Hand-over after the customer visit

The customer sells aircraft to clinics, laboratories and small carriers, who buy one or two at a time and fly from fields and yards. He wants an electric fixed-wing delivery drone that takes off and lands vertically. He plans 120 a year.

What it has to do:
- Carry one parcel of 3 kg, 280 x 160 x 110 mm. One person changes it without tools while the aircraft stands on the ground.
- Cruise for 1.5 hours and cover 100 km in still air on one charge, with 3 minutes of hovering on top.
- Take gusts, pull-ups and landings up to 3 g, with some sideways or forward drift at touchdown.
- Stand on mown grass, with every propeller at least 40 mm clear of the ground. Between flights it waits in full summer sun.
- Weigh no more than 25 kg at take-off, because heavier aircraft fall under other rules. He asks for 17.3 kg without the parcel.
- Fit, ready to fly, in a shed bay 3.6 m wide, 2.4 m long and 0.75 m high. For the van it comes apart with hand tools, and no unit may be longer than 1.7 m.
- Run at 44.4 V. His buyers already own chargers for 22.2 V packs.
- Let one person make the motors live, or dead with the electronics still on, without reaching into the sweep of a propeller.

Price matters, but it isn't everything. This is a middle-priced aircraft, bought by people who compare it with a van and a driver.

The maker is a small-batch light engineering shop. It can't lay up laminates, and 120 aircraft a year won't pay for hardened moulding tools.

## Design

**Sixteen amps or eighty-four**

Energy decides what kind of aircraft this is. I plan on 23.6 kg at take-off, or 231 N. Hovering on four 559 mm rotors, each lifts 58 N and pushes air down at 9.8 m/s, which is 570 W ideal. At 60 % overall efficiency that is about 21 A each, 84 A together. Hovering for 1.5 hours would take 126 Ah. On a wing with a lift-to-drag ratio of 12, drag is 19 N. At 22 m/s and the same 60 %, the draw is 16 A. So it must cruise on a wing.

Tilting the lift rotors would save a fifth motor, but their 168 mm pitch at 6,500 rpm advances only 18 m/s, short of cruise. Each would also need a pivot and a lock in its thrust path. I keep four fixed lift rotors and add a pusher of 305 mm pitch, which advances 36 m/s at 7,000 rpm. The price is 1.7 kg of lift drives carried idle in cruise.

The pusher takes the pod's stern, so a single tail boom would pass through its disc. Two booms, 1,120 mm apart, carry both the rotors and an H tail. The rear rotors fit between wing and stabiliser, with 67 mm free ahead and 79 behind. The rotors' middle is at x 781.5, counted from the nose. The batteries lie forward, which by estimate puts the balance at x 775.

The wing has about 0.99 m². At a lift coefficient of 1.3 it stalls at √(2 x 231 / (1.225 x 0.99 x 1.3)) = 17 m/s, so 22 m/s is a sensible slowest cruise. Using the full 3.6 m of span would make each panel 1,696 mm long and leave 4 mm in the van. I stop at 3.2 m.

**Keeping loads out of thin skins**

Laminated shells are ruled out, and a moulding tool for a 1.44 m wing skin is absurd at this volume. I form the shells from ABS sheet in hollow moulds, which give an exact outer face. The pod is 1 mm thick, the wing 0.7 above and 0.5 below. Pod and booms split into halves with 1.5° of draft, bonded on strips behind the seams. The inner face is less exact, so the pod's frames stand 0.1 to 0.18 mm off it for glue.

The skins give shape, and other pieces carry the main loads. At 3 g the lift is 217 N per metre of span, so a wing bends its root by 217 x 1.496² / 2 = 243 N m. The 25 x 1.5 mm carbon joiner has a section modulus of 614 mm³ and sees 396 MPa, before relief from the weight of wings and booms. That is the hardest-worked piece in the wing, and I want a proof load on it. Further out, carbon caps on a plywood web take over.

A boom is a 15 x 25 x 1 mm carbon tube inside its shell. Full rotor thrust of 98 N at 527 mm from the wing block gives 52 N m on 508 mm³, or 102 MPa. The tail twists each wing by about 70 N m at 3 g, which costs the boom's tube 138 MPa at most. A 29 mm carbon sleeve round the joiner takes this torque from the boom ribs to the root at 33 MPa. The boom ribs and the root rib are aluminium, the others plywood.

Flat plywood and aluminium parts are laser-cut, and the plywood frames locate each other by tabs. The bay plates are handled whenever a wing bay is opened, and a raw edge could cut a hand, so they are deburred after cutting. Curved fittings in small numbers are sintered in PA12. Lift motor mounts are milled 6061 that closes round the boom tube, so glue only locates them. Stringers are spruce, and the control surfaces solid cedar: at this volume a planed strip needs no mould.

Five thin servos of 1.05 N m move the surfaces. The elevator is the worst: 383 Pa at 25 m/s x 0.068 m² x 0.063 m x a coefficient of 0.3 = 0.49 N m. The 14 mm arm and 16 mm horn reduce that to 0.43 at the servo, against 0.6 rated.

**Landing, and the parcel between the legs**

Fixed struts would pass landing shocks into the pod, so two sprung bows carry it. A rear leg takes 3 x 23.6 x 9.81 x 366 / 587.5 / 2 = 216 N, 154 mm out from its screws. Between the screw holes the 30 x 5 mm strip sees 381 MPa. 6061 would yield, so it is 7075-T6, bent cold on a 40 mm radius to keep the outer strain at 5 / 85 = 5.9 %. The screws pass through aluminium blocks into T-nuts on 6 mm plywood pads under the floors, since a drifting landing also twists the blocks.

The cargo hatch is the parcel's floor and comes down on four thumb screws. Parcel and hatch stand 119 mm high, and the belly is 177 mm off the ground.

**Currents and the compass**

Two 8 Ah packs in series feed the lift motors, two of 28 Ah the cruise side. Separate buses keep the hover reserve out of reach in cruise. The boards lie under the saddle hatch. The pusher's feed has a 70 A fuse. The lift motors have none, because three rotors can't hold the aircraft up.

The compass is in the nose, ahead of the heavy cables. Magnets at the front hatch's leading edge would disturb it, so a nylon tongue hooks that edge and the nearest magnets are at x 378. Lift cables run through the wing roots to controllers inside each wing, then along the booms. Two hoses join the pitot probe to its sensor. Tail signals meet in plugs that mate as the booms slide together.

**Putting it together**

The pod's frames and right side panel are slotted and glued first, and the right shell goes on. Sills, seam strips, avionics tray and left panel follow, then the left shell closes the pod. Each wing is built up in its lower skin and closed by the upper one. Mounts and formers slide onto the boom tubes before their shells close. Wings go onto the joiner with two thumb screws each, booms onto the wings with four M5, and the tail slides home on two spigots with one screw each. Packs, hatches and propellers follow, and the arming plugs go in last. For the van I take off the propellers and tail, unplug the wings under the saddle hatch and leave the booms on them.

**Against the brief**

- Parcel: not yet shown. No tool is needed, and the space is drawn 280.8 x 160.6 x 110.6 mm for 280 x 160 x 110. But sintering can miss by about 0.3 %, or 0.8 mm over the length, which is all the play there. The hatch's end rails must be thinned or moved out before release.
- 1.5 hours: to be tested. At 17 A with avionics it uses 25.5 of 28 Ah, which leaves little reserve.
- 100 km: to be tested; 22 m/s for 1.5 hours gives 119 km.
- 3 minutes of hover: to be tested; 4.2 of 8 Ah. Full thrust is 1.7 times the weight.
- 3 g and drift: to be tested, above all the joiner and the glue over the leg pads, where I estimate peaks near 4 MPa.
- Ground clearance: to be tested. The pusher has 57 mm with the legs unloaded, and I estimate that the full weight takes 8 to 14 mm of that, which leaves 57 - 14 = 43 mm at worst. Bows 5 mm lower could leave only 38, so their drawing must allow them to come out no more than 3 mm low.
- Summer sun: to be tested. Stringers steady the flat lower skins, but I expect these to wave a little. If that costs range, the stringers must stand closer. The packs' temperature in the closed pod has to be measured too.
- 25 kg: 23.6 by estimate, to be weighed.
- 17.3 kg without parcel: missed. I estimate 20.6, the price of formed sheet over frames. Will the customer take that, if take-off stays under 25 kg?
- Shed: met, 3.20 x 2.09 x 0.66 m in a bay of 3.6 x 2.4 x 0.75.
- Van: met. The longest unit is a wing of 1.50 m, against 1.7 allowed.
- 44.4 V from 22.2 V packs: met, 2 x 22.2 in series.
- Arming: met. Two plugs in the nose's right flank cut all five motors, about 160 mm outside the nearest disc. The autopilot is fed from ahead of the pusher's plug and stays on.
- Price: not costed. At 120 a year, form tools and cut sheet suit the shop.

Some weak spots remain. Losing one lift rotor in the hover loses the aircraft, and it can fall on people. A parachute opens too late near the ground, so each aircraft comes with a flight manual that keeps people off the ground below, out to at least the height of the hover. The fuse's ratings must be checked against its data sheet before boards are ordered. The fin and stabiliser covers have a very thin lip at the pushrod slot, which must be thickened before they are made.

**A lost rotor and 3.3 kg too many**

No aircraft is released before the flight manual is written, with its rule for the ground under the hover, and before the customer has answered on weight.

design.py (build123d, millimetres) builds the pieces and their assembly, and ends with product, the parts list, where each made piece names the folder of its shop programs. Its other words: bodies: what moves as one, the first standing still; joins: how the copies of a body hold; joints: a tree, each at 0 in the pose drawn; loops: pins that close a linkage; order: each copy with the way it comes from, and how far; show: about six seconds of the product at work; carries: the load of its use; yearly: how many are made in a year; spec: the ratings, loads, sizes and flows of such a product; drives: what moves each axis; tools: tool points with their payload; balances: it walks, flies, swims or balances; harnesses: wires and cables with their ends, holds and runs, cut to length. Part 1 of 4:

FILE: design.py
"""Twin-boom, H-tail VTOL cargo aircraft: four lift rotors, a pusher and five control surfaces. X aft from the nose, Y to the right wing, Z up."""
import math
from bisect import bisect
from collections import namedtuple
from functools import cache
from itertools import accumulate

from build123d import *


LEFT, RIGHT = SIDES = (-1, 1)
UP, DOWN = (Align.CENTER, Align.CENTER, Align.MIN), (Align.CENTER, Align.CENTER, Align.MAX)
BOND = 0.1  # bond line between cut faces
SKIN_BOND = 0.18  # under a formed skin, whose inner face is not exact
RIM_BOND = 0.24  # beside a shell's rim, where the sheet stays thickest
SEAM = SKIN_BOND / 2  # each half of a shell ends so far from the parting
SLOT = 0.25  # play of a tab in its slot
PLY, TAB = 3, 30
STANCE = 165  # heights count from a datum under the belly, which the legs hold so far above the ground

POD_WALL = 1
POD_ROWS = [  # x, belly, back, half width, fullness
    (0, 68, 157, 44, 2.4), (45, 53, 172, 61, 2.9), (70, 43, 183, 75, 3.4), (120, 26, 199, 96, 4.4), (170, 16, 207, 106, 5.2), (240, 13, 208, 108, 5.6),
    (400, 12, 211, 108, 6), (600, 12, 217, 108, 6), (800, 12, 222, 108, 6), (1010, 12, 224, 108, 6), (1080, 20, 222, 102, 6), (1130, 44, 209, 87, 6),
    (1174, 76, 192, 67, 6.5)]
POD_NOSE, POD_DOME = 22, 65  # the tip, and the length over which the nose is stiff by its curve
POD_END = POD_ROWS[-1][0]
SADDLE_HALF = 104
SADDLE_TOP = [(575, 210), (610, 218), (645, 228), (676, 245), (715, 266), (755, 274), (805, 274), (875, 267), (945, 253), (1012, 237), (1050, 227), (1095, 211)]
SADDLE_PLAN = [(580, 52), (625, 86), (676, SADDLE_HALF), (1012, SADDLE_HALF), (1050, 80), (1090, 36)]
SADDLE_FOOT, SADDLE_CROWN = 160, 3.5
FRONT_HATCH = (162, 594, 72)  # from x, to x, half width
SADDLE_HATCH = (753, 1014, 62)
CARGO_HATCH = (608, 942, 86)
AIR_INLET = (560, 590, 20)
HATCH_CORNER, HATCH_GAP = 6, 0.6
SILL, SILL_THICK, SILL_SPLIT = 8, 1.6, 360
MAGNET_D, MAGNET_H = 10, 3
FRONT_MAGNETS = [(x, y) for x in (378, 578) for y in (-59, 59)]
TONGUE, TONGUE_LIP, TONGUE_PLAY = (20, 100), (5, 2), 0.5  # it holds the front hatch's front edge, where a magnet would turn the compass: lap and width, reach and thickness
SADDLE_MAGNETS = [(x, v * y) for x, y in ((762, 30), (800, 51), (1000, 51)) for v in SIDES]  # 18 N a pair, against 20 N of suction on the hatch
FINGER_NOTCH = (34, 16, 5)  # ahead of a hatch's rear edge, diameter, depth; in its right edge
POD_LAP, BOOM_LAP, SEAM_STRIP, BOOM_STRIP = 9, 6, 0.9, 0.5  # the halves of a shell lap so far onto a strip behind their seam; its thickness, printed and formed

# Pod frames
NOSE_FRAME_X, PACK_FRAME_X, FRONT_FRAME_X, REAR_FRAME_X, LEG_FRAME_X = 197, 406, 629, 918, 995
FIREWALL = THICK_PLY = 2 * PLY
FLOOR_Z, DECK_Z, SHELF_Z, TRAY_Z, CARGO_Z = 27, 133, 135, 200, 21
REAR_FLOOR_END = 1050
PANEL_Y = SADDLE_HALF - POD_WALL - SKIN_BOND - PLY  # inner face of a side panel
PANEL_TOP = [(965, 243.5), (945, 248.2), (910, 255.8), (875, 262.2), (840, 266.8), (805, 269.2), (770, 270), (742, 267.8)]
PANEL_OUTLINE = [(632, 48), (1008, 48), (1008, 233), *PANEL_TOP, (715, 260), (690, 244), (680, 188), (632, 188)]
RAIL_FOOT, RAIL_Y = 220, PANEL_Y - PLY
FRAME_TAB_Z, LEG_TAB_Z, DECK_TABS, FLOOR_TAB_Y, LEG_TAB_Y, FIREWALL_TAB_Y = 100, 72, (665, 775, 885), 62, 24, 42
TRAY_X = (762, 858)
FEED_HOLE = (85, 62, 20)  # y, z, diameter
CARGO_SCREWS = [(x, y) for x in (617, 933) for y in (-36, 36)]
CARGO_SEAT, NUT_PAD = 16.5, (22, 104)
TEE_NUTS = {3: (4.4, 5, 13, 0.8), 4: (5.5, 6, 15, 0.8)}  # barrel and flange, each diameter and length
PARCEL, PARCEL_X = (280, 160, 110), 775
POD_SEAMS = {"Upper nose strip": (POD_DOME, FRONT_HATCH[0] - SILL, 1), "Lower nose strip": (POD_DOME, NOSE_FRAME_X, -1),
             "Belly strip": (NOSE_FRAME_X + PLY, AIR_INLET[0], -1), "Saddle strip": (FRONT_FRAME_X + PLY, SADDLE_HATCH[0] - SILL, 1),
             "Upper stern strip": (SADDLE_HATCH[1] + SILL, POD_END - FIREWALL, 1), "Lower stern strip": (CARGO_HATCH[1], POD_END - FIREWALL, -1)}  # from x, to x, back or belly

# Two sprung bows, bolted on like the motors, keep the pusher 57 off the ground and leave room to load. They are bent cold on a radius of eight thicknesses
BOW_X = (PACK_FRAME_X + THICK_PLY / 2, LEG_FRAME_X + PLY / 2)
BOW_THICK, BOW_WIDE, BOW_FLAT, BOW_BEND, BOW_ANGLE = 5, 30, 68, 40, 67
FOOT, SOLE = (30, 14), 4
LEG_BLOCK, LEG_Y, LEG_SCREW = (40, 20, 10), 56, 8
LEG_HOLE, LEG_SINK = 4.5, 7  # ISO 273 medium for M4; the countersink keeps a block off the barrels of its T-nuts
LEG_PAD = (35, 38, 80)  # ahead of and behind a bow, from y, to y
BOW_Z = FLOOR_Z - THICK_PLY - LEG_BLOCK[2]

# Supply and avionics
HOVER_PACK, HOVER_Y, CRUISE_PACK, CRUISE_Y, PACK_PLAY = (165, 64, 52), 56, (215, 88, 58), -26, 1  # two stacks under the front hatch, which balance across the pod
PACKS_FROM = PACK_FRAME_X + THICK_PLY + PACK_PLAY  # it brings the centre of gravity to x 775, just ahead of the middle of the rotors
HOVER_X, CRUISE_X = PACKS_FROM + HOVER_PACK[0] / 2, PACKS_FROM + CRUISE_PACK[0] / 2
STRAP, STRAP_X = (20, 1.2), (455, 545)
PACK_FRAME_TOP, CUSHION = 104, (48, 96, 25)
PCB, BOARD_SPACER, BOARD_EDGE, BOARD_CORNER = 1.6, 6, 5, 3
SYSTEMS_BOARD, SYSTEMS_X, SYSTEMS_APRON = (76, 100), 897, 22  # the apron reaches forward under the tray
PUSHER_FUSE, FUSE_LAND, FUSE_PITCH = (12.5, 10, 6.8), (4, 10), 9.4  # Littelfuse NANO2 881 high-current fuse and its two lands
LIFT_BOARD, LIFT_X = (52, 100), 965
BOARD_Z = DECK_Z + PLY + BOARD_SPACER
AUTOPILOT, AUTOPILOT_AT, DAMPER = (85, 44, 13), (810, 0), (20, 40, 4)
RADIO, RADIO_AT = (57, 30, 13), (800, -62)
GNSS_D, GNSS_H, GNSS_X = 50, 15, 130
AIRSPEED, AIRSPEED_AT = (22, 18, 10), (176, 20)
PITOT_AT = (254, 130)
CRUISE_ESC, CRUISE_ESC_X = (76, 45, 22), 1078
ARMING, ARMING_X, ARMING_Z, ARMING_SCREW, ARMING_GRIP = (26, 13), 290, (92, 124), 18, 0.06  # reached from ahead of the nose, between the front rotors
ARMING_PANEL, ARMING_Y = (242, 342, 76, 140), 103.8  # from x, to x, from z, to z; its inner face
SAFETY_AT, SAFETY_D = (328, 108), 8

# Wing, in its own frame: origin at the root's trailing edge, Y outboard
WING_AT = (1011, 104.15, 231.5)
INCIDENCE, ANHEDRAL = 1.35, 0.75
ROOT_CHORD, TIP_CHORD, PANEL = 335, 290, 1440
UPPER_SKIN, LOWER_SKIN = 0.7, 0.5
WING_UNDER = 0.04  # slope of the flat underside of a section like Clark Y
TIP_ROWS = [(0, 290, 0, 1), (12, 287, 36, 0.97), (24, 280, 74, 0.9), (35, 270, 110, 0.78), (45, 256, 146, 0.6), (52, 240, 174, 0.38), (56, 220, 196, 0.1)]  # y, nose, tail, thickness
TIP_PLUG, TIP_WALL = 10, 1.8
AILERON_FROM, AILERON_CHORD, AILERON_DROOP = 580, 59, 12

# Inside the wing
RIBS = (1.5, 130, 330, 430, 482, 577, 765, 955, 1195)
BOOM_RIBS = (3, 4)  # aluminium like the root rib: they take 70 N m from the tail at 3 g
DOUBLERS, DOUBLER_NOSE = {"Root doubler": (0, (1, 2, 3)), "Inner boom doubler": (3, (-1, 1)), "Outer boom doubler": (4, (-1, 1))}, -298  # rib, and the plies counted outboard from it
SPAR_AT, CAP, REAR_SPAR = 0.36, (15, 2), 6  # the carbon caps bear under 80 MPa where the joiner ends, at 3 g
NOSE_DOWEL = (6, 3.8, -0.5)  # diameter, behind the leading edge, over the chord plane
JOINER, PIN = (-243, 6.3, 25, 1.5, 488), (-74, 4.5, 8, 1.5, 136)  # x and z at the root, diameter, wall, length in each wing
SLEEVE_D, SLIDE, SLEEVE_STOP = {JOINER: 29, PIN: 10}, 0.1, (28, 10)
STRINGER = (4, 3)
STRINGERS = {"Short stringer": (96, [(-163.5, 18), (-112, 18), (-45, 18), (-163.5, 332), (-112, 332)]), "Long stringer": (469, [(-163.5, 484), (-112, 484), (-163.5, 957)]),
             "Tip stringer": (396, [(-112, 1030)])}  # length, and x and y where each begins
WING_BOLTS, CLINCH_NUT = [(-188, 5), (-103, 5)], (8.73, 2.2, 11, 4)  # shank and body, each diameter and length
ROOT_PORT = (-140, 10, 38, 15)  # x, z, length, height
HARDPOINT, HARDPOINT_X = (16, 60, 10), (740, 912)
BAY, BAY_AT, BAY_PLATE = (100, 160), (-140, 230), 1
BAY_SCREWS = [(x, y) for x in (-45, 45) for y in (-74, 0, 74)]
LIFT_ESC, LIFT_ESC_AT = (35, 68, 16), [(-20, -8), (20, -8)]

# Booms, about their own axis
BOOM_Y, BOOM_Z = 560, 201
BOOM_WALL = 1.1
BOOM_ROWS = [  # x, half width, bottom, top, fullness above and below
    (144, 8, -7, 6, 2), (172, 21, -16, 18, (2.5, 2.1)), (205, 29, -22, 24, (3, 2.1)), (245, 29, -25, 25, (3, 2.1)), (300, 27, -25, 25, (2.5, 2.1)), (420, 25, -24, 24, 2.2),
    (545, 24, -23, 23, 2.2), (660, 24, -22, 22, 2.3), (730, 24, -22, 22, (3.2, 2.3)), (950, 24, -22, 22, (3.2, 2.3)), (1080, 24, -22, 22, 2.3), (1230, 25, -24, 23, 2.2),
    (1310, 28, -25, 24, (2.7, 2.1)), (1360, 29, -25, 25, (3, 2.1)), (1421, 25, -24, 23, 2.2)]
BOOM_NOSE = 6
BOOM_END = BOOM_ROWS[-1][0]
FRONT_PAD, REAR_PAD, BOOM_SEAT = 16, 20.2, 16
SEAT_X, SEAT_WIDE = (700, 1000), 42
BOOM_FLATS = [[(130, FRONT_PAD), (275, FRONT_PAD), (288, 34)], [(660, 34), (SEAT_X[0], BOOM_SEAT), (SEAT_X[1], BOOM_SEAT), (1040, 34)],
              [(1215, 34), (1320, REAR_PAD), (1396, REAR_PAD), (1440, 34)]]
STATIONS = [(205, FRONT_PAD, 1), (1358, REAR_PAD, -1)]  # x of a lift motor, its pad, the way its leads leave
LEAD_REACH, LEAD_HOLE = 52, 11
RING_SEAM = 0.6

# Inside the booms
TUBE, TUBE_WALL, TUBE_CORNER, TUBE_Z, TUBE_FROM = (15, 25), 1, 2, -1, 187
MOUNT, CLAMP, FITTING_CORNER = (34, 34, 10), (16, 38, 13), 3
STIRRUP, MOUNT_PROUD = (14, 2), 0.3  # length and wall of the loop under the tube; a mount stands out of the skin, so that its motor is bolted to metal
BOLT_Y, SPACER_D, SPACER_H, SPACER_BORE, SPACER_EDGE = 14, 10, 12, 5.5, 0.4
CABLE_Y = 13
BOOM_PORTS = [(835, -CABLE_Y), (875, -CABLE_Y), (860, CABLE_Y)]  # front phases, rear phases, tail leads
BOOM_FORMERS, TAIL_FORMERS, FORMER_WIDE = (450, 1150, 1418), (1425, 1603), 23
TAIL_PLUG, TAIL_PLUG_Y = (10, 16, 14), 15  # across, high, length of each half
BOOM_SEAM, TAIL_WEB, LEAD_CROSSING = (165, 1404), 1.2, (48, 90, 6)  # the tail leads cross the tube: from, to behind the ring seam, height
SPIGOT_REACH, SPIGOT_EDGE, SPIGOT_SCREW_X, SPIGOT_WASHER = 65, 1, 1395, (12, 1)
SPIGOT_HOLES, SPIGOT_HOLE_D = (-52, 14, 33, 52), 15
TAIL_SLOPE, TAIL_TUBE, SPINE, SPINE_WALL = 2.9, 290, (250, 455), 2

# Tail, about the plane of its boom
TAIL_WALL = 1.1
TAIL_ROWS = [  # x, half width, bottom, top, fullness
    (BOOM_END + RING_SEAM, 25, 177, 224, 2.2), (1486, 23.5, 175, 221, 2.1), (1546, 23, 172, 218, 2.1), (1612, 22, 169, 214, 2.1), (1704, 20.5, 165, 207, 2.1),
    (1820, 18, 161, 198, 2.1), (1917, 15.5, 158, 191, 2.1)]
TAIL_END = 12
FIN = [(185, 1717, 1904), (500, 1875, 2024)]  # z, leading edge, trailing edge
FIN_TOP = [(1871, 493), (2018, 483)]
VENTRAL = [(178, 1725, 1901), (36, 1876, 1966)]
VENTRAL_FOOT = [(1863, 48), (1962, 44)]
FIN_THICK, VENTRAL_THICK, STAB_THICK, TAIL_EDGE = 0.11, 0.07, 0.1, 0.8
RUDDER_FOOT, RUDDER_SWEEP, RUDDER_LENGTH, RUDDER_CHORD, RUDDER_HALF_THICK, RUDDER_SET = (1875, 198), 20.5, 306, 33, 4.8, 5
STAB_NOSE, STAB_CHORD, STAB_Z, STAB_HALF, STAB_SKIN = 1716, 196, 185, 530, 0.9
ELEVATOR_CHORD, ELEVATOR_HALF = 63, 540
STAB_SCREWS = (1747, 1826)
STAB_HOLES, STAB_PLAY, STAB_SLOT = (4.5, 4.8), 0.3, 0.6  # ISO 273 medium and coarse for M4; the front boss locates, the rear one lies in a slot and sets the incidence
STAB_RIBS, STAB_SPAR_D, STAB_PLUG, STAB_PORT, STAB_BOSS, STAB_SEAT = (-330, -110, 110, 330), 10, 12, (1794, 13), (10, 12), 7
STAB_DOWEL, FIN_NOSE = (4, 3.2), (3.5, 9)  # the skins meet on a dowel (diameter, behind the leading edge) and on a strip of the fin's frame (from, to)

# Servo and linkage: X aft, Y out of the skin
SERVO = (-8, 22, 5, -36.5, -3)  # from x, to x, half thickness, from z, to z
SERVO_COVER, COVER_CORNER, COVER_SEAT = (-19, 31, -42, 12), 4, 7
COVER_SCREWS = [(x, z) for x in (-14, 26.5) for z in (-37, -8)]
COVER_HOLE, COVER_SINK, COVER_RECESS = 2.6, 4.5, 5.1  # ISO 273 coarse for M2, the seat of an ISO 10642 head, and as much room round the head as round the shank
ARM, HORN, LINK, LINK_Z, HORN_Z = 14, 16, 57, 4, 0.5
HORN_BLADE, HORN_THICK = (5.5, 21.5, -1), 3  # from x, to x, the floor of its slot
HINGE_D, HINGE_LEG, HINGE_GAP, END_GAP = 3, 12, 1.6, 1.5

# Motors and propellers
MOTOR_PCD, MOTOR_BASE = 35, (46, 7)
LIFT_MOTOR, CRUISE_MOTOR = (69, 31), (63, 56)  # diameter, height to the propeller's seat
LIFT_PROP, CRUISE_PROP = (559, 168, 7), (483, 305, 16)  # diameter, pitch, hub: 22 x 6.6 and 19 x 12 inches
PROP_SCREW = 7.5
THRUST_Z, CROSS_PCD, CROSS_THICK, PUSHER_PORT = 134, 80, 3, (44, 14)


# Sculpted bodies

def hoop(x, y0, y1, z0, z1, n, mid, slope, steps):
    """The outline across X at x: y0 to y1 wide at height mid, z0 to z1 high, of fullness n above and below. Both halves lean in from mid by slope, the draft."""
    y, half, edges = (y0 + y1) / 2, (y1 - y0) / 2, []
    for high, power in zip((z1 - mid, z0 - mid), n):
        lean = min(slope * abs(high), 0.6 * half)
        turns = [k * math.pi / 400 for k in range(401)]
        rise = [abs(math.sin(t)) ** (2 / power) if 0 < k < 400 else 0 for k, t in enumerate(turns)]
        fine = [(x, y + (half - lean * r) * math.copysign(abs(math.cos(t)) ** (2 / power), math.cos(t)), mid + high * r) for t, r in zip(turns, rise)]
        run = [0, *accumulate(math.dist(a, b) for a, b in zip(fine, fine[1:]))]
        spots = [(bisect(run, s := run[-1] * k / steps) - 1, s) for k in range(1, steps)]
        inner = [Vector(fine[i]) + (Vector(fine[i + 1]) - Vector(fine[i])) * ((s - run[i]) / (run[i + 1] - run[i])) for i, s in spots]
        ways = [Vector(0, -lean, way * high).normalized() * (run[-1] / steps) for way in (1, -1)]
        edges.append(Edge.make_spline([Vector(fine[0]), *inner, Vector(fine[-1])], ways, parameters=list(range(steps + 1)), scale=False))
    return Wire(edges)


def domed(row, depth):
    """Rows that close an end over depth."""
    x, y0, y1, z0, z1, n, mid = row
    y = (y0 + y1) / 2
    return [(x + depth * (1 - math.sqrt(1 - (0.9 * f) ** 2)) / (1 - math.sqrt(0.19)), y + (y0 - y) * f, y + (y1 - y) * f, mid + (z0 - mid) * f, mid + (z1 - mid) * f, n, mid)
            for f in (0.12, 0.25, 0.4, 0.55, 0.7, 0.85, 1)]


def even(rows, count):
    """Rows on curves that pass through the given ones and never overshoot them, closer together where the outline changes fast."""
    flat = [(*r[:5], *(r[5] if isinstance(r[5], tuple) else (r[5], r[5])), r[6]) for r in rows]
    steps = [math.hypot(b[0] - a[0], max(abs(v - u) for u, v in zip(a[1:5], b[1:5]))) for a, b in zip(flat, flat[1:])]
    rates = [[(v - u) / h for u, v in zip(a, b)] for a, b, h in zip(flat, flat[1:], steps)]
    slopes = [rates[0], *([2 * p * q / (p + q) if p * q > 0 else 0 for p, q in zip(a, b)] for a, b in zip(rates, rates[1:])), rates[-1]]
    out = []
    for i in range(count):
        s, k = sum(steps) * (0.1 * i / (count - 1) + 0.45 * (1 - math.cos(math.pi * i / (count - 1)))), 0
        while k < len(steps) - 1 and s > steps[k]:
            s, k = s - steps[k], k + 1
        t, h = s / steps[k], steps[k]
        r = [(1 + 2 * t) * (1 - t) ** 2 * a + t * (1 - t) ** 2 * h * p + t * t * (3 - 2 * t) * b + t * t * (t - 1) * h * q for a, b, p, q in zip(flat[k], flat[k + 1], slopes[k], slopes[k + 1])]
        out.append((*r[:5], (r[5], r[6]), r[7]))
    return out


def body(rows, wall, start=None, end=None, past=0, at=Plane.XY, count=40, steps=12):
    """A smooth solid along X through rows (x, y0, y1, z0, z1, n, mid), wall inside them. start or end closes that end with a dome so deep; the open one runs on by past."""
    def slope(k, i):
        a, b = rows[max(k - 1, 0)], rows[min(k + 1, len(rows) - 1)]
        return (b[i] - a[i]) / (b[0] - a[0])

    inset = [(r[0], *(r[i] + wall * math.hypot(1, slope(k, i)) * (1 if i % 2 else -1) for i in range(1, 5)), *r[5:]) for k, r in enumerate(rows)]
    way, depth, last = (1, start, len(rows) - 1) if start else (-1, end, 0)
    first, *middle, rim = inset[::way]
    rim = (rim[0] + way * past, *(rim[i] + way * past * slope(last, i) for i in range(1, 5)), *rim[5:])
    laid = even([*domed((first[0] + way * wall, *first[1:]), way * (depth - wall)), *middle, rim][::way], count)
    near = [(laid[max(k - 1, 0)], laid[min(k + 1, count - 1)]) for k in range(count)]
    steep = [min(math.hypot(1, max(abs(b[1] - a[1]), abs(b[2] - a[2])) / (b[0] - a[0])), 4) for a, b in near]
    return Solid.make_loft([at * hoop(*r, math.tan(math.radians(1.5)) * s, steps) for r, s in zip(laid, steep)])


UPRIGHT = Plane((0, 0, 0), x_dir=(1, 0, 0), z_dir=(0, -1, 0))  # for bodies that part in the vertical plane


def inward(points, by):
    """A line of points moved to its right by that much."""
    out = []
    for k, (u, v) in enumerate(points):
        legs = [(a, b) for a, b in ((points[max(k - 1, 0)], (u, v)), ((u, v), points[min(k + 1, len(points) - 1)])) if a != b]
        normals = [Vector(b[1] - a[1], a[0] - b[0]).normalized() for a, b in legs]
        mitre = (normals[0] + normals[-1]) / (1 + normals[0].dot(normals[-1]))
        out.append((u + by * mitre.X, v + by * mitre.Y))
    return out


def across(points, y0, y1):
    """A prism along Y on a polygon of (x, z)."""
    return Solid.extrude(Face(Wire.make_polygon([(x, y0, z) for x, z in points])), (0, y1 - y0, 0))


def closed(*runs):
    """A wire of splines through runs of points, with straight lines between them."""
    runs, edges = [[Vector(p) for p in run] for run in runs], []
    for run, following in zip(runs, runs[1:] + runs[:1]):
        if len(run) > 1:
            edges.append(Edge.make_spline(run))
        if (run[-1] - following[0]).length > 1e-6:
            edges.append(Edge.make_line(run[-1], following[0]))
    return Wire(edges)


@cache
def pod_body(wall):
    return body([(x, low, high, -half, half, n, 0) for x, low, high, half, n in POD_ROWS], wall, start=POD_NOSE, past=8 + wall, at=UPRIGHT, steps=24)


@cache
def pod_form(wall):
    """The pod with its wing saddle, wall inside the outer skin."""
    top, plan = inward(SADDLE_TOP, wall), inward(SADDLE_PLAN, wall)
    reach, foot = SADDLE_HALF + 6, SADDLE_FOOT + wall
    crown = Solid.make_loft([closed([(x, y, z - SADDLE_CROWN * abs(y) / reach) for x, z in top], [(top[-1][0], y, foot)], [(top[0][0], y, foot)]) for y in (-reach, 0, reach)], True)
    right, left = [(x, y, 0) for x, y in plan], [(x, -y, 0) for x, y in plan[::-1]]
    flanks = Solid.extrude(Face(closed(right[:3], right[3:], left[:3], left[3:])), (0, 0, 400))
    return pod_body(wall).fuse(crown & flanks).solid()


@cache
def boom_form(wall):
    """A motor boom with its two motor pads and its wing seat."""
    tube = body([(x, -half, half, low, high, n, 0) for x, half, low, high, n in BOOM_ROWS], wall, start=BOOM_NOSE, past=8 + wall, count=60)
    flats = [inward(flat, wall) for flat in BOOM_FLATS]
    return tube.cut(*[across([*flat, (flat[-1][0], 50), (flat[0][0], 50)], -50, 50) for flat in flats]).solid()


# Aerofoils: the height of a surface over the chord plane, at the part s of the chord

def wing_top(s, chord):
    return SEAM + chord * math.sqrt(s) * (1 - s) * (0.215 + 0.17 * s - 0.15 * s * s) + (UPPER_SKIN + SEAM) * s


def wing_bottom(s, chord):
    return SEAM + (WING_UNDER * chord * (1 - s) + LOWER_SKIN + SEAM) * math.sqrt(1 - max(1 - s / 0.2, 0) ** 3)


def naca(thick):
    return lambda s, chord: SEAM + 5 * thick * chord * (0.2969 * math.sqrt(s) - 0.126 * s - 0.3516 * s ** 2 + 0.2843 * s ** 3 - 0.1036 * s ** 4) + TAIL_EDGE * s


def foil(height, chord, wall=0, to=1.0, count=22):
    """Points (from the nose, height) of one surface as far as the part to of the chord, wall inside it."""
    points = [(wall, SEAM)]
    for k in range(1, count + 1):
        s = to * (k / count) ** 2
        rise = (height(s + 1e-6, chord) - height(s - 1e-6, chord)) / (2e-6 * chord)
        lean = math.hypot(1, rise)
        points.append((s * chord + wall * rise / lean, height(s, chord) - wall / lean) if k < count else (s * chord, height(s, chord) - wall * lean))
    return points


def chord_at(y):
    return ROOT_CHORD + (TIP_CHORD - ROOT_CHORD) * y / PANEL


def wing_line(y, up, wall=0, short=0):
    """Points (x, z) of the wing's upper (1) or lower (-1) surface at y, ending short of the trailing edge."""
    chord = chord_at(y)
    return [(u - chord, up * v) for u, v in foil(wing_top if up > 0 else wing_bottom, chord, wall, 1 - short / chord)]


def wing_z(x, y, up, wall=0):
    chord = chord_at(y)
    return up * ((wing_top if up > 0 else wing_bottom)(1 + x / chord, chord) - wall)


def fin_loft(rows, thick, wall):
    """A fin through two level sections; inside a wall it ends where the skins meet."""
    wires = []
    for z, nose, tail in rows:
        to = max(k / 200 for k in range(100, 201) if naca(thick)(k / 200, tail - nose) > 1.6 * wall)
        line = [(nose + u, v) for u, v in foil(naca(thick), tail - nose, wall, to, 28 if wall else 14)[1:] if v > 0.4 * wall]
        line.insert(0, (min(line[0][0] - 0.5 * wall, nose + 5 * wall), 0))
        wires.append(closed([(x, y, z) for x, y in line], [(x, -y, z) for x, y in line[::-1]]))
    return Solid.make_loft(wires, True)


def capped(fin, edge, up, wall):
    """A fin cut off along an edge of two points, with a ridge on the parting for draft."""
    (x0, z0), (x1, z1) = edge
    along = Vector(x1 - x0, 0, z1 - z0)
    roof = [Vector(x0, y, z0 + up * (h - wall)) - along for y, h in ((0, 0), (20, -2), (20, 40), (-20, 40), (-20, -2))]
    return fin.cut(Solid.extrude(Face(Wire.make_polygon(roof)), along * 3))


@cache
def fin_form(wall):
    return capped(fin_loft(FIN, FIN_THICK, wall), FIN_TOP, 1, wall).solid()


@cache
def ventral_form(wall):
    return capped(fin_loft(VENTRAL, VENTRAL_THICK, wall), VENTRAL_FOOT, -1, wall).solid()


@cache
def tail_boom_form(wall):
    return body([(x, low, high, -half, half, n, 0) for x, half, low, high, n in TAIL_ROWS], wall, end=TAIL_END, past=8 + wall, at=UPRIGHT, count=30)


@cache
def tail_form(wall):
    """Tail boom, fin and ventral fin as one body."""
    return tail_boom_form(wall).fuse(fin_form(wall), ventral_form(wall)).solid()


def block(x0, x1, y0, y1, z0, z1):
    (x0, x1), (y0, y1), (z0, z1) = sorted((x0, x1)), sorted((y0, y1)), sorted((z0, z1))
    return Solid.make_box(x1 - x0, y1 - y0, z1 - z0, Plane((x0, y0, z0)))


def cut_across(form, plane, offset=0):
    """The section of a body, offset from a plane, in that plane's coordinates."""
    return plane.to_local_coords((form & Face.make_rect(5000, 5000, plane.offset(offset))).faces()[0]).moved(Pos(0, 0, -offset))


def wing_outline(y, top, bottom, short):
    """The wing's section at y as two runs of (x, z), inside walls top and bottom."""
    upper, lower = wing_line(y, 1, top, short), wing_line(y, -1, bottom, short)
    nose = (upper[0][0], 0)
    return [nose, *upper[1:]], [*lower[:1:-1], nose]


def stab_outline(wall, to_x):
    """The stabiliser's section as two runs of (x, z), from its nose to to_x."""
    upper = [(STAB_NOSE + u, v if k else 0) for k, (u, v) in enumerate(foil(naca(STAB_THICK), STAB_CHORD, wall, (to_x - STAB_NOSE) / STAB_CHORD, 16))]
    return upper, [(x, -z) for x, z in upper[::-1]]


def stab_z(x, wall=0):
    return naca(STAB_THICK)((x - STAB_NOSE) / STAB_CHORD, STAB_CHORD) - wall


# Places. Wing and boom are laid out on the right, the fin on the left

def frame(origin, z=(0, 0, 1), x=None):
    return Plane(origin, x_dir=x or ((0, 1, 0) if abs(Vector(z).normalized().X) > 0.9 else (Vector(1, 0, 0) - Vector(z).normalized() * Vector(z).normalized().X)), z_dir=z).location


def sided(place, side, flat=False):
    """A place, or its mirror image for side -1. The piece is mirrored in its own XZ plane, or if flat in its XY plane."""
    if side > 0:
        return place
    origin, x, z = [Vector(v.X, -v.Y, v.Z) for v in (place.position, place.x_axis.direction, place.z_axis.direction)]
    return Plane(origin, x, -z if flat else z).location


def both(places, flat=False, hand=1):
    """These places on the left, then on the right."""
    return [sided(place, side * hand, flat) for side in SIDES for place in places]


def spot(place, point=(0, 0, 0), side=1):
    p = (place * Pos(*point)).position
    return [round(p.X, 4), round(side * p.Y, 4), round(p.Z, 4)]


def aim(place, way=(0, 0, 1), side=1):
    p = (place * Pos(*way)).position - place.position
    return [round(p.X, 7), round(side * p.Y, 7), round(p.Z, 7)]


def bolt_circle(d):
    return [(u * d / math.sqrt(8), v * d / math.sqrt(8)) for u in (-1, 1) for v in (-1, 1)]


def board_holes(size):
    return [(u * (size[0] / 2 - BOARD_EDGE), v * (size[1] / 2 - BOARD_EDGE)) for u in (-1, 1) for v in (-1, 1)]


OVER = Rot(180, 0, 0)
WING = Pos(*WING_AT) * Rot(-ANHEDRAL, 0, 0) * Rot(0, INCIDENCE, 0)
UNDER_TILT = Rot(0, -math.degrees(math.atan(WING_UNDER)), 0)
BAY_PLACE = Pos(*BAY_AT, wing_z(*BAY_AT, -1)) * UNDER_TILT
BOOM = Pos(0, BOOM_Y, BOOM_Z)
TAIL = Pos(0, -BOOM_Y, 0)
TAIL_AXIS = Pos(BOOM_END, 0, BOOM_Z + TUBE_Z) * Rot(0, TAIL_SLOPE, 0)
STAB = Pos(0, 0, STAB_Z)
PUSHER = frame((POD_END + CROSS_THICK, 0, THRUST_Z), (1, 0, 0))
CLAMP_TOP = BOOM_SEAT - BOOM_WALL - BOND
HARDPOINTS = [BOOM * Pos(x, 0, CLAMP_TOP + SPACER_H) for x in HARDPOINT_X]
LEG_BLOCKS = [(x, v * LEG_Y) for x in BOW_X for v in SIDES]
LEG_SCREWS = [(x + u * LEG_SCREW, y) for x, y in LEG_BLOCKS for u in (-1, 1)]
BOOM_BOLTS = [(x, v * BOLT_Y) for x in HARDPOINT_X for v in (-1, 1)]
BOARD_SCREWS = [(x + u, v) for size, x in ((SYSTEMS_BOARD, SYSTEMS_X), (LIFT_BOARD, LIFT_X)) for u, v in board_holes(size)]
SPAR_FROM, SPAR_TO = PLY + BOND, PANEL - TIP_PLUG - 0.5
REAR_SPAR_FROM = RIBS[1] + PLY / 2 + BOND
AILERON_MID, AILERON_LENGTH = (AILERON_FROM + PANEL) / 2, PANEL - AILERON_FROM - 2 * END_GAP
AILERON_HALF_THICK = 8.4
COVE_X = -AILERON_CHORD - 2.2
ELEVATOR_X = STAB_NOSE + STAB_CHORD - ELEVATOR_CHORD
STAB_END = ELEVATOR_X - HINGE_GAP


def at_root(x, z):
    """Where a point of the wing's root lies on the pod's flank: (x, z)."""
    return tuple(spot(WING, (x, 0, z))[::2])


def spar_point(y, up):
    """The middle of a spar cap's outer face."""
    x = (SPAR_AT - 1) * chord_at(y)
    return Vector(x, y, wing_z(x, y, up, UPPER_SKIN + 1.5 * BOND if up > 0 else LOWER_SKIN + SKIN_BOND))


def cap_place(up):
    along = (spar_point(SPAR_TO, up) - spar_point(SPAR_FROM, up)).normalized()
    return Plane(spar_point(SPAR_FROM + 0.2, up), Vector(0 if up > 0 else WING_UNDER, 0, -1).cross(along), along).location * Pos(0, up * CAP[1] / 2, 0)


def dowel_place():
    start, end = [Vector(NOSE_DOWEL[1] - chord_at(y), y, NOSE_DOWEL[2]) for y in (SPAR_FROM + 0.2, SPAR_TO)]
    return frame(start, end - start)


SPAR_LENGTH = round(SPAR_TO - SPAR_FROM)
SPAR_WAY = Vector((SPAR_AT - 1) * (TIP_CHORD - ROOT_CHORD), PANEL, 0).normalized()
WEB_PLACE = Plane((spar_point(0, 1).X, 0, 0), SPAR_WAY, SPAR_WAY.cross(Vector(0, 0, 1))).location

# A control surface: its hinge in the frame of its carrier, the side, the servo's height over the hinge, the angle as drawn, the throw, and its hinges' stations
Control = namedtuple("Control", "name carrier hinge side rise pose throw stations")
AILERON_HINGE = Pos(-AILERON_CHORD, AILERON_MID, wing_z(-AILERON_CHORD, AILERON_MID, -1)) * UNDER_TILT * Pos(0, 0, AILERON_HALF_THICK) * Rot(-90, 0, 0)
ELEVATOR_HINGE = Pos(ELEVATOR_X, 0, 0) * Rot(-90, 0, 0)
RUDDER_HINGE = Pos(RUDDER_FOOT[0], 0, RUDDER_FOOT[1]) * Rot(0, RUDDER_SWEEP, 0)
AILERON = Control("right aileron", WING, AILERON_HINGE, 1, AILERON_HALF_THICK - COVER_SEAT, AILERON_DROOP, 20, (-390, -130, 130, 390))
ELEVATOR = Control("elevator", STAB, ELEVATOR_HINGE, 1, 0, 0, 20, (-480, -160, 160, 480))
RUDDER = Control("left rudder", TAIL, RUDDER_HINGE, 1, 0, -RUDDER_SET, 25, (25, 140, 270))
RUDDER_LINK = 83  # from the rudder's foot
CONTROLS = [AILERON._replace(name="left aileron", side=-1), AILERON, ELEVATOR, RUDDER, RUDDER._replace(name="right rudder", side=-1, pose=RUDDER_SET)]


def linkage(control):
    """The plane of horn and servo arm, at the hinge."""
    return control.hinge * Pos(0, 0, (RUDDER_LINK if control.hinge is RUDDER_HINGE else 0) - HORN_Z)


def servo_place(control):
    return linkage(control) * Pos(-LINK, control.rise, 0)


def four_bar(control, angle):
    """The angle of the servo arm, and the places of the rod's two eyes, each with X toward the other."""
    horn = Vector(0, HORN).rotate(Axis.Z, angle)
    reach = horn - Vector(-LINK, control.rise)
    arm = math.degrees(math.atan2(reach.Y, reach.X) + math.acos((ARM ** 2 + reach.length ** 2 - LINK ** 2) / (2 * ARM * reach.length)))
    eye = Vector(-LINK, control.rise) + Vector(ARM, 0).rotate(Axis.Z, arm)
    slope = math.degrees(math.atan2(horn.Y - eye.Y, horn.X - eye.X))
    plane = control.carrier * linkage(control)
    return arm, [plane * Pos(eye.X, eye.Y, LINK_Z) * Rot(0, 0, slope), plane * Pos(horn.X, horn.Y, LINK_Z) * Rot(0, 0, slope + 180)]


def eyes(control):
    return four_bar(control, control.pose)[1]


# Pod

def hatch_prism(hatch, z0, z1, grow=0):
    x0, x1, half = hatch
    with BuildPart() as prism:
        with BuildSketch(Plane.XY.offset(z0)):
            with Locations(((x0 + x1) / 2, 0)):
                RectangleRounded(x1 - x0 + 2 * grow, 2 * (half + grow), max(HATCH_CORNER + grow, 4))
        extrude(amount=z1 - z0)
    return prism.part


def flank_holes(side):
    """Round holes in the pod's flank: (x, z, diameter)."""
    holes = [(*at_root(*tube[:2]), tube[2] + 0.6) for tube in (JOINER, PIN)] + [(*at_root(*bolt), 7) for bolt in WING_BOLTS]
    return holes + ([(*SAFETY_AT, 13), (*PITOT_AT, 13)] if side == RIGHT else [])


def flank_ports(side):
    """Oblong openings in the pod's flank: (x, z, length, height, corner)."""
    arming = [(ARMING_X, z, 2 * ARMING_SCREW + 8, ARMING[1] + 4, 4) for z in ARMING_Z]  # long enough to reach the sockets' screws
    return [(*at_root(*ROOT_PORT[:2]), *ROOT_PORT[2:], 7)] + (arming if side == RIGHT else [])


def leg_opening(x, side=RIGHT):
    return make_case((LEG_BLOCK[0] + 2, LEG_BLOCK[1] + 2, FLOOR_Z), 2).solid().moved(Pos(x, side * LEG_Y, 0))


def make_pod_shell(side):
    with BuildPart() as shell:
        add(pod_form(0) & block(-5, POD_END, SEAM, 200, 0, 400))
        add(pod_form(POD_WALL), mode=Mode.SUBTRACT)
        add([hatch_prism(FRONT_HATCH, 170, 300), hatch_prism(SADDLE_HATCH, 170, 300), hatch_prism(CARGO_HATCH, 0, 50), hatch_prism(AIR_INLET, 0, 50)], mode=Mode.SUBTRACT)
        add([leg_opening(x) for x in BOW_X], mode=Mode.SUBTRACT)
        with BuildSketch(Plane.XZ.offset(-95)):
            for x, z, d in flank_holes(side):
                with Locations((x, z)):
                    Circle(d / 2)
            for x, z, *size in flank_ports(side):
                with Locations((x, z)):
                    RectangleRounded(*size)
        extrude(amount=-20, mode=Mode.SUBTRACT)
    return handed(shell.part, side)


def handed(part, side):
    return part if side > 0 else mirror(part, Plane.XZ)


def notch_centre(hatch):
    (_, x1, half), (ahead, d, deep) = hatch, FINGER_NOTCH
    return x1 - ahead, half + d / 2 - deep


def make_top_hatch(hatch):
    with BuildPart() as lid:
        add(pod_form(0) & hatch_prism(hatch, 170, 300, -HATCH_GAP).solid())
        add(pod_form(POD_WALL), mode=Mode.SUBTRACT)
        with Locations(notch_centre(hatch)):
            Cylinder(FINGER_NOTCH[1] / 2, 300, align=UP, mode=Mode.SUBTRACT)
    return lid.part


@cache
def magnet_place(x, y):
    """The face between a hatch's magnet and the sill's, square to the skin."""
    point, normal = max(pod_form(POD_WALL + SKIN_BOND).find_intersection_points(Axis((x, y, 150), (0, 0, 1))), key=lambda hit: hit[0].Z)
    return frame(point - normal * MAGNET_H, normal)


def make_sill(hatch, magnets, x0=0, x1=POD_END):
    """The ledge that a hatch lies on, with cups for its magnets."""
    room = pod_form(POD_WALL + SKIN_BOND)
    cups = [magnet_place(x, y) for x, y in magnets if x0 < x < x1]
    with BuildPart() as sill:
        add(hatch_prism(hatch, 170, 300, SILL))
        add(hatch_prism(hatch, 160, 310, -SILL), mode=Mode.SUBTRACT)
        with Locations((notch_centre(hatch)[0], hatch[2] - SILL)):
            Cylinder(FINGER_NOTCH[1] / 2, 310, align=UP, mode=Mode.SUBTRACT)
        add(block(x0 + BOND, x1 - BOND, -200, 200, 0, 400), mode=Mode.INTERSECT)
        add(room, mode=Mode.INTERSECT)
        add(room.moved(Pos(0, 0, -SILL_THICK)), mode=Mode.SUBTRACT)
        if cups:
            with Locations(*[cup * Pos(0, 0, -1) for cup in cups]):
                Cylinder(MAGNET_D / 2 + 2.8, 2 * MAGNET_H + 0.6)
            with Locations(*[cup * Pos(0, 0, -MAGNET_H) for cup in cups]):
                Cone(MAGNET_D / 2 + 0.1, MAGNET_D / 2 + 2.5, 3 * MAGNET_H, align=UP, mode=Mode.SUBTRACT)
    return sill.part


def make_hatch_tongue():
    """Bonded under the front hatch. Its lip hooks under the fore sill before the hatch is swung down onto its magnets."""
    room, (lap, wide), (reach, thick) = pod_form(POD_WALL + SKIN_BOND), TONGUE, TONGUE_LIP
    ledge, drop = FRONT_HATCH[0] + SILL, SILL_THICK + TONGUE_PLAY
    with BuildPart() as rebate:
        add(block(0, ledge + TONGUE_PLAY, -wide, wide, 160, 310))
        add(room.moved(Pos(0, 0, -drop)), mode=Mode.SUBTRACT)
    with BuildPart() as tongue:
        with BuildSketch(Plane.XY.offset(170)):
            with Locations((ledge + (lap - reach) / 2, 0)):
                RectangleRounded(lap + reach, wide, reach - 1)
        extrude(amount=130)
        add(room, mode=Mode.INTERSECT)
        add(room.moved(Pos(0, 0, -drop - thick)), mode=Mode.SUBTRACT)
        add(rebate.part, mode=Mode.SUBTRACT)
    return tongue.part


def make_pod_strip(name):
    x0, x1, up = POD_SEAMS[name]
    with BuildPart() as strip:
        add(pod_form(POD_WALL + SKIN_BOND) & block(x0 + 1, x1 - 1, -POD_LAP, POD_LAP, sum(POD_ROWS[0][1:3]) / 2, up * 400))
        add(pod_form(POD_WALL + SKIN_BOND + SEAM_STRIP), mode=Mode.SUBTRACT)
    return strip.part


def make_cargo_hatch():
    """The belly hatch is the cargo floor, with a rail each side of the parcel. Four thumb screws let it down between the legs."""
    with BuildPart() as bays:
        with BuildSketch():
            with Locations((PARCEL_X, 0)), GridLocations(47, 37, 6, 4):
                RectangleRounded(45.4, 35.4, 3)
        extrude(amount=40)
        add(pod_body(POD_WALL + SKIN_BOND), mode=Mode.INTERSECT)
    with BuildPart() as hatch:
        add(pod_body(0) & hatch_prism(CARGO_HATCH, 0, CARGO_Z, -HATCH_GAP).solid())
        add(bays.part, mode=Mode.SUBTRACT)
        with BuildSketch(Plane.XY.offset(CARGO_Z)):
            with Locations((PARCEL_X, 0)), GridLocations(1, PARCEL[1] + 2.6, 1, 2):
                Rectangle(PARCEL[0] + 4, 2)
            with Locations((PARCEL_X, 0)), GridLocations(PARCEL[0] + 2.4, 1, 2, 1):
                Rectangle(1.6, PARCEL[1] + 1)
        extrude(amount=12)
        with Locations(*[(x, y, CARGO_Z) for x, y in CARGO_SCREWS]):
            Cylinder(2.25, 40, mode=Mode.SUBTRACT)
        with Locations(*[(x, y, CARGO_SEAT) for x, y in CARGO_SCREWS]):
            Cylinder(4.3, 10, align=DOWN, mode=Mode.SUBTRACT)
    return hatch.part


def plate(sketch, thick=PLY):
    """A flat piece, half its thickness to each side of its sketch."""
    with BuildPart() as flat:
        extrude(sketch.sketch, amount=thick / 2, both=True)
    return flat.part


def window(x0, x1, y0, y1, corner=0):
    """An opening in the sketch that is being drawn."""
    with Locations(((x0 + x1) / 2, (y0 + y1) / 2)):
        if corner:
            RectangleRounded(abs(x1 - x0), abs(y1 - y0), corner, mode=Mode.SUBTRACT)
        else:
            Rectangle(abs(x1 - x0), abs(y1 - y0), mode=Mode.SUBTRACT)


def holes(points, d):
    with Locations(*points):
        Circle(d / 2, mode=Mode.SUBTRACT)


def slots(points, long, wide):
    with Locations(*points):
        Rectangle(long + SLOT, wide + SLOT, mode=Mode.SUBTRACT)


def tabs(points, long, wide):
    with Locations(*points):
        Rectangle(long, wide)

def leg_nut_slots(x):
    """The flanges of a bow's T-nuts lie in the floor, and place the pads under it."""
    with Locations(*[(x, v * LEG_Y) for v in SIDES]):
        SlotCenterToCenter(2 * LEG_SCREW, TEE_NUTS[4][2] + SLOT, mode=Mode.SUBTRACT)


def make_nose_frame():
    with BuildSketch() as outline:
        add(cut_across(pod_body(POD_WALL + SKIN_BOND), Plane.YZ, NOSE_FRAME_X))
        window(-150, 150, SHELF_Z + 9, 300)
        window(-88, 88, 44, SHELF_Z - 10, 20)
        slots([(v * FLOOR_TAB_Y, FLOOR_Z + PLY / 2) for v in SIDES] + [(v * 22, SHELF_Z + PLY / 2) for v in SIDES], TAB, PLY)
    return plate(outline)


def make_pack_frame():
    """It stops both stacks of packs at the front, and stands on the front bow."""
    with BuildSketch() as outline:
        add(cut_across(pod_body(POD_WALL + 1.5 * BOND), Plane.YZ, PACK_FRAME_X))
        window(-150, 150, PACK_FRAME_TOP, 300)
        window(-150, 150, 0, FLOOR_Z + PLY)
        tabs([(v * LEG_TAB_Y, FLOOR_Z + PLY) for v in SIDES], TAB, 2 * PLY)
        for y in (CRUISE_Y, HOVER_Y):
            window(y - 24, y + 24, 50, 82, 8)
        holes([(-FEED_HOLE[0], FEED_HOLE[1])], FEED_HOLE[2])
    return plate(outline, THICK_PLY)


def make_leg_frame():
    """It stands on the rear bow and carries the side panels."""
    with BuildSketch() as outline:
        add(cut_across(pod_body(POD_WALL + BOND), Plane.YZ, LEG_FRAME_X))
        window(-150, 150, LEG_TAB_Z + TAB / 2 + 4, 300)
        window(-150, 150, 0, FLOOR_Z + PLY)
        window(-78, 78, 64, 200, 24)
        for v in SIDES:
            window(v * PANEL_Y, v * 150, PANEL_OUTLINE[0][1] - BOND, 300)
        tabs([(v * PANEL_Y, LEG_TAB_Z) for v in SIDES], 2 * PLY, TAB)
        tabs([(v * LEG_TAB_Y, FLOOR_Z + PLY) for v in SIDES], TAB, 2 * PLY)
    return plate(outline)


def make_front_frame():
    with BuildSketch() as outline:
        add(cut_across(pod_form(POD_WALL + SKIN_BOND), Plane.YZ, FRONT_FRAME_X))
        window(-90, 90, DECK_Z - 1, 198, 4)
        window(CRUISE_Y - 28, CRUISE_Y + 28, 44, 118, 12)
        window(-100, 100, 0, CARGO_Z + SLOT)
        holes([(-FEED_HOLE[0], FEED_HOLE[1])], FEED_HOLE[2])
        window(-58, -36, 203, 214, 5)
        for v in SIDES:  # clear of the saddle's creases
            window(v * 83, v * 100, 206, 240)
        slots([(v * FLOOR_TAB_Y, FLOOR_Z + PLY / 2) for v in SIDES], TAB, PLY)
        slots([(v * (PANEL_Y + 10), FRAME_TAB_Z) for v in SIDES], 20, TAB)
    return plate(outline)


def make_rear_frame():
    with BuildSketch() as outline:
        add(cut_across(pod_body(POD_WALL + SKIN_BOND), Plane.YZ, REAR_FRAME_X + PLY))
        window(-150, 150, DECK_Z, 300)
        window(-100, 100, 0, CARGO_Z + SLOT)
        for v in SIDES:
            window(v * PANEL_Y, v * 150, 47, 300)
        tabs([(v * PANEL_Y, FRAME_TAB_Z) for v in SIDES], 2 * PLY, TAB)
        window(-68, 68, 44, 118, 12)
        holes([(v * FEED_HOLE[0], FEED_HOLE[1]) for v in SIDES], FEED_HOLE[2])
        slots([(v * FLOOR_TAB_Y, FLOOR_Z + PLY / 2) for v in SIDES], TAB, PLY)
    return plate(outline)


def make_firewall():
    """One of its two plies."""
    with BuildSketch() as outline:
        add(cut_across(pod_body(POD_WALL + BOND), Plane.YZ, POD_END))
        holes([(0, THRUST_Z)], MOTOR_BASE[0] + 10)
        holes([(y, THRUST_Z + z) for y, z in bolt_circle(CROSS_PCD)], TEE_NUTS[4][0] + BOND)
        holes([(0, THRUST_Z + v * PUSHER_PORT[0]) for v in SIDES], PUSHER_PORT[1])
        slots([(v * FIREWALL_TAB_Y, DECK_Z + PLY / 2) for v in SIDES], 20, PLY)
    return plate(outline)


def make_battery_floor():
    x0, x1 = NOSE_FRAME_X + PLY, FRONT_FRAME_X
    with BuildSketch() as outline:
        add(cut_across(pod_body(POD_WALL + BOND), Plane.XY, FLOOR_Z))
        window(0, x0, -150, 150)
        window(x1, POD_END, -150, 150)
        tabs([(x, v * FLOOR_TAB_Y) for x in (x0, x1) for v in SIDES], 2 * PLY, TAB)
        for y, wide in ((CRUISE_Y - CRUISE_PACK[1] / 2 - 1, 3), (HOVER_Y - HOVER_PACK[1] / 2 - 3, 7), (HOVER_Y + HOVER_PACK[1] / 2 + 1, 3)):
            slots([(x, y) for x in STRAP_X], STRAP[0] + 2, wide)
        slots([(BOW_X[0], v * LEG_TAB_Y) for v in SIDES], THICK_PLY, TAB)
        for v in SIDES:
            window(x0 + 16, BOW_X[0] - 42, v * 8, v * 76, 12)
        window(STRAP_X[0] + 18, STRAP_X[1] - 18, CRUISE_Y - 28, CRUISE_Y + 28, 12)
        holes(CARGO_SCREWS[:2], TEE_NUTS[4][2] + 1)
        leg_nut_slots(BOW_X[0])
    return plate(outline)


def make_rear_floor():
    x0 = REAR_FRAME_X + PLY
    with BuildSketch() as outline:
        add(cut_across(pod_body(POD_WALL + BOND), Plane.XY, FLOOR_Z))
        window(0, x0, -150, 150)
        window(REAR_FLOOR_END, POD_END, -150, 150)
        tabs([(x0, v * FLOOR_TAB_Y) for v in SIDES], 2 * PLY, TAB)
        slots([(BOW_X[1], v * LEG_TAB_Y) for v in SIDES], PLY, TAB)
        for start, end in ((950, BOW_X[1] - 12), (BOW_X[1] + 12, REAR_FLOOR_END - 10)):
            window(start, end, -38, 38, 12)
        holes(CARGO_SCREWS[2:], TEE_NUTS[4][2] + 1)
        leg_nut_slots(BOW_X[1])
    return plate(outline)


def make_nut_pad():
    """Under a floor: it is as thick as the T-nuts are long, and the cargo hatch bears on it."""
    with BuildSketch() as outline:
        RectangleRounded(*NUT_PAD, 6)
        holes([(0, y) for _, y in CARGO_SCREWS[:2]], TEE_NUTS[4][0] + BOND)
    return plate(outline, THICK_PLY)


def make_leg_pad(rear):
    """Under a floor, on the right. The leg screws clamp it between a block and two T-nuts, and the rear one runs on past the nut pad to the rear frame."""
    x, (reach, y0, y1) = BOW_X[rear], LEG_PAD
    start, past, beside = REAR_FRAME_X + PLY + BOND, CARGO_SCREWS[2][0] + NUT_PAD[0] / 2, NUT_PAD[1] / 2 + 1
    front = [(start, y1), (start, beside), (past, beside)] if rear else [(x - reach, y1)]
    with BuildSketch() as outline:
        Polygon(*front, (x - reach, y0), (x + reach, y0), (x + reach, y1), align=None)
        fillet(outline.vertices(), 6)
        holes([(x + u * LEG_SCREW, LEG_Y) for u in (-1, 1)], TEE_NUTS[4][0] + BOND)
    return plate(outline, THICK_PLY)


def make_deck():
    x0, x1, x2 = FRONT_FRAME_X + PLY, PANEL_OUTLINE[1][0], POD_END - FIREWALL
    with BuildSketch() as outline:
        Polygon((x0, -PANEL_Y), (x1, -PANEL_Y), (x2, -58), (x2, 58), (x1, PANEL_Y), (x0, PANEL_Y), align=None)
        tabs([(x, v * PANEL_Y) for x in DECK_TABS for v in SIDES], TAB, 2 * PLY)
        tabs([(x2, v * FIREWALL_TAB_Y) for v in SIDES], 2 * FIREWALL, 20)
        for v in SIDES:
            for start, end in ((646, 744), (756, 854)):
                window(start, end, v * 6, v * 62, 10)
                window(start, end, v * 74, v * 86, 5)
            window(868, 996, v * 58, v * 86, 10)
        window(872, 910, -34, 34, 10)
        window(950, 1026, -34, 34, 10)
        window(1124, x2 + 20, -24, 24, 10)
        holes(BOARD_SCREWS, TEE_NUTS[3][0] + BOND)
    return plate(outline)


def wing_seats():
    """The holes for joiner, incidence pin, root screws and cables, in the sketch that is being drawn."""
    for x, z, d, *_ in (JOINER, PIN):
        holes([at_root(x, z)], d + SLOT)
    holes([at_root(*bolt) for bolt in WING_BOLTS], 6.6)
    with Locations(at_root(*ROOT_PORT[:2])):
        SlotOverall(*ROOT_PORT[2:], mode=Mode.SUBTRACT)


def make_side_panel():
    with BuildSketch() as outline:
        Polygon(*PANEL_OUTLINE, align=None)
        tabs([(FRONT_FRAME_X + PLY, FRAME_TAB_Z)], 2 * PLY, TAB)
        slots([(x, DECK_Z + PLY / 2) for x in DECK_TABS] + [(x, TRAY_Z + PLY / 2) for x in (TRAY_X[0] + 20, TRAY_X[1] - 20)], TAB, PLY)
        slots([(REAR_FRAME_X + PLY / 2, FRAME_TAB_Z), (BOW_X[1], LEG_TAB_Z)], PLY, TAB)
        for x0, x1 in ((648, 760), (782, 904)):
            window(x0, x1, 60, 120, 12)
        window(690, 758, 148, 210, 12)
        window(784, 912, 148, 190, 12)
        wing_seats()
    return plate(outline)


def make_wing_rail():
    """It doubles a side panel where the pod hangs on the wing: the pin's 414 N bear at 9 MPa, with 7 of wood over the hole."""
    with BuildSketch() as outline:
        Polygon((PANEL_TOP[-1][0], RAIL_FOOT), (PANEL_TOP[0][0], RAIL_FOOT), *PANEL_TOP, align=None)
        wing_seats()
    return plate(outline)


def make_arming_panel():
    x0, x1, z0, z1 = ARMING_PANEL
    with BuildSketch() as outline:
        with Locations(((x0 + x1) / 2, (z0 + z1) / 2)):
            RectangleRounded(x1 - x0, z1 - z0, 6)
        slots([(ARMING_X, z) for z in ARMING_Z], *ARMING)
        holes([(ARMING_X + u * ARMING_SCREW, z) for z in ARMING_Z for u in (-1, 1)], 3.2)
        holes([SAFETY_AT], SAFETY_D + BOND)
        holes([PITOT_AT], 6 + BOND)
    return plate(outline)


def make_avionics_tray():
    with BuildSketch() as outline:
        tabs([(sum(TRAY_X) / 2, 0)], TRAY_X[1] - TRAY_X[0], 2 * PANEL_Y)
        tabs([(x, v * PANEL_Y) for x in (TRAY_X[0] + 20, TRAY_X[1] - 20) for v in SIDES], TAB, 2 * PLY)
        window(TRAY_X[0] + 14, TRAY_X[1] - 14, 32, 86, 10)
    return plate(outline)


def make_nose_shelf():
    with BuildSketch() as outline:
        Polygon((GNSS_X - 28, -24), (NOSE_FRAME_X, -42), (NOSE_FRAME_X, 42), (GNSS_X - 28, 24), align=None)
        fillet(outline.vertices().group_by(Axis.X)[0], 12)
        tabs([(NOSE_FRAME_X, v * 22) for v in SIDES], 2 * PLY, TAB)
    return plate(outline)


def make_pack_cushion():
    """Two fill the room behind the shorter hover packs."""
    with BuildSketch() as outline:
        RectangleRounded(*CUSHION[:2], 4)
    return plate(outline, CUSHION[2])


BOW_SLANT = math.radians(BOW_ANGLE)
LEG_LENGTH = (BOW_Z + STANCE - SOLE - BOW_THICK - (2 * BOW_BEND + BOW_THICK) * (1 - math.cos(BOW_SLANT))) / math.sin(BOW_SLANT)


def bow_bend(way):
    """From the start of a bend to its end, on the middle of the strip; way 1 turns down."""
    radius = BOW_BEND + BOW_THICK / 2
    return Pos(0, 0, -way * radius) * Rot(0, way * BOW_ANGLE, 0) * Pos(0, 0, way * radius)


SHOULDER = Pos(BOW_FLAT, 0, -BOW_THICK / 2)
HIP = SHOULDER * bow_bend(1)
ANKLE = HIP * Pos(LEG_LENGTH, 0, 0)
HEEL = ANKLE * bow_bend(-1)


def make_landing_bow():
    """It spans along X, with its top face on z = 0."""
    with BuildPart() as bow:
        for place, long, wide in ((SHOULDER, -BOW_FLAT, BOW_WIDE), (HEEL, *FOOT)):
            with BuildSketch(Plane(place * Plane.YZ.location)):
                Rectangle(wide, BOW_THICK)
            extrude(amount=long)
        for place, way, wide in ((SHOULDER, 1, BOW_WIDE), (ANKLE, -1, FOOT[1])):
            with BuildSketch(Plane(place * Plane.YZ.location)):
                Rectangle(wide, BOW_THICK)
            revolve(axis=Axis((place * Pos(0, 0, -way * (BOW_BEND + BOW_THICK / 2))).position, (0, way, 0)), revolution_arc=BOW_ANGLE)
        for place, wide in ((HIP, BOW_WIDE), (ANKLE, FOOT[1])):
            with BuildSketch(Plane(place * Plane.YZ.location)):
                Rectangle(wide, BOW_THICK)
        loft()
        with Locations((LEG_Y, -LEG_SCREW), (LEG_Y, LEG_SCREW)):
            Hole(2.25)
        mirror(about=Plane.YZ)
    return bow.part


def make_leg_block():
    with BuildPart() as bar:
        Box(*LEG_BLOCK, align=UP)
        with Locations((0, 0, LEG_BLOCK[2])), GridLocations(2 * LEG_SCREW, 1, 2, 1):
            CounterSinkHole(LEG_HOLE / 2, LEG_SINK / 2, counter_sink_angle=90)
    return bar.part


def make_sole():
    with BuildSketch() as outline:
        RectangleRounded(*FOOT, 3)
    return plate(outline, SOLE)


def make_damper():
    with BuildSketch() as outline:
        RectangleRounded(*DAMPER[:2], 3)
    return plate(outline, DAMPER[2])


def make_cross_plate():
    with BuildSketch() as outline:
        Circle(14)
        for angle in (45, -45):
            SlotCenterToCenter(CROSS_PCD, 14, rotation=angle)
        holes(bolt_circle(MOTOR_PCD) + bolt_circle(CROSS_PCD), 4.5)
        holes([(0, 0)], 12)
    return plate(outline, CROSS_THICK)


# Servo bays

def cover_prism(grow=0, y0=0):
    x0, x1, z0, z1 = SERVO_COVER
    with BuildPart() as prism:
        with BuildSketch(Plane.XZ.offset(-y0)):
            with Locations(((x0 + x1) / 2, (z0 + z1) / 2)):
                RectangleRounded(x1 - x0 + 2 * grow, z1 - z0 + 2 * grow, COVER_CORNER + grow)
        extrude(amount=y0 - 14)
    return prism.part.solid()


def servo_frame(room):
    """A tub that shuts the servo in under its cover, with a flange that is bonded to the skin. room: what lies inside the skins, in the servo's frame."""
    x0, x1, half, z0, z1 = SERVO
    with BuildPart() as tub:
        add([cover_prism(4, half - 1.4), block(x0 - 1.7, x1 + 1.7, -half - 1.2, half, z0 - 1.7, 10.5)])
        with Locations(*[frame((x, half, z), (0, 1, 0)) for x, z in COVER_SCREWS]):
            Cylinder(3.2, 6, align=DOWN)
        add(room, mode=Mode.INTERSECT)
        add([cover_prism(0.3, half), block(x0 - 0.3, x1 + 0.3, -half, 9, z0 - 0.3, z1 + 0.3), block(x0 - 0.3, 0.3 - x0, -half, 9, z1, 9), block(-3, 7, -3, 9, z0 - 5, z0)],
            mode=Mode.SUBTRACT)
        with Locations(*[frame((x, half, z), (0, 1, 0)) for x, z in COVER_SCREWS]):
            Cylinder(1.5, 7, align=DOWN, mode=Mode.SUBTRACT)
    return tub.part


def servo_cover(skin):
    """A flush cover with a blister over the servo arm. skin: the outer body, in the servo's frame."""
    with BuildPart() as blister:
        with BuildSketch(Plane.XY.offset(-3.8)), Locations((4, COVER_SEAT)):
            Ellipse(22, 13.5)
        extrude(amount=13.8)
        fillet(blister.edges().filter_by(Axis.Z, reverse=True), 2.6)
        add(block(-30, 40, -20, SERVO[2], -20, 20), mode=Mode.SUBTRACT)
    with BuildPart() as hollow:
        with BuildSketch(Plane.XY.offset(-2.7)), Locations((4, COVER_SEAT)):
            Ellipse(20.9, 12.4)
        extrude(amount=11.6)
        fillet(hollow.edges().filter_by(Axis.Z, reverse=True), 1.5)
    with BuildPart() as cover:
        add(skin & cover_prism(0, SERVO[2]))
        add(blister.part)
        add([hollow.part, block(8, 40, 10.5, 17.6, LINK_Z - 2.6, LINK_Z + 2.6)], mode=Mode.SUBTRACT)
        with Locations(*[frame((x, COVER_SEAT + (COVER_RECESS - COVER_SINK) / 2, z), (0, 1, 0)) for x, z in COVER_SCREWS]):
            Cylinder(COVER_RECESS / 2, 5, align=UP, mode=Mode.SUBTRACT)
            Cone(COVER_HOLE / 2, COVER_RECESS / 2, (COVER_RECESS - COVER_HOLE) / 2, align=DOWN, mode=Mode.SUBTRACT)
            Cylinder(COVER_HOLE / 2, 6, mode=Mode.SUBTRACT)
    return cover.part
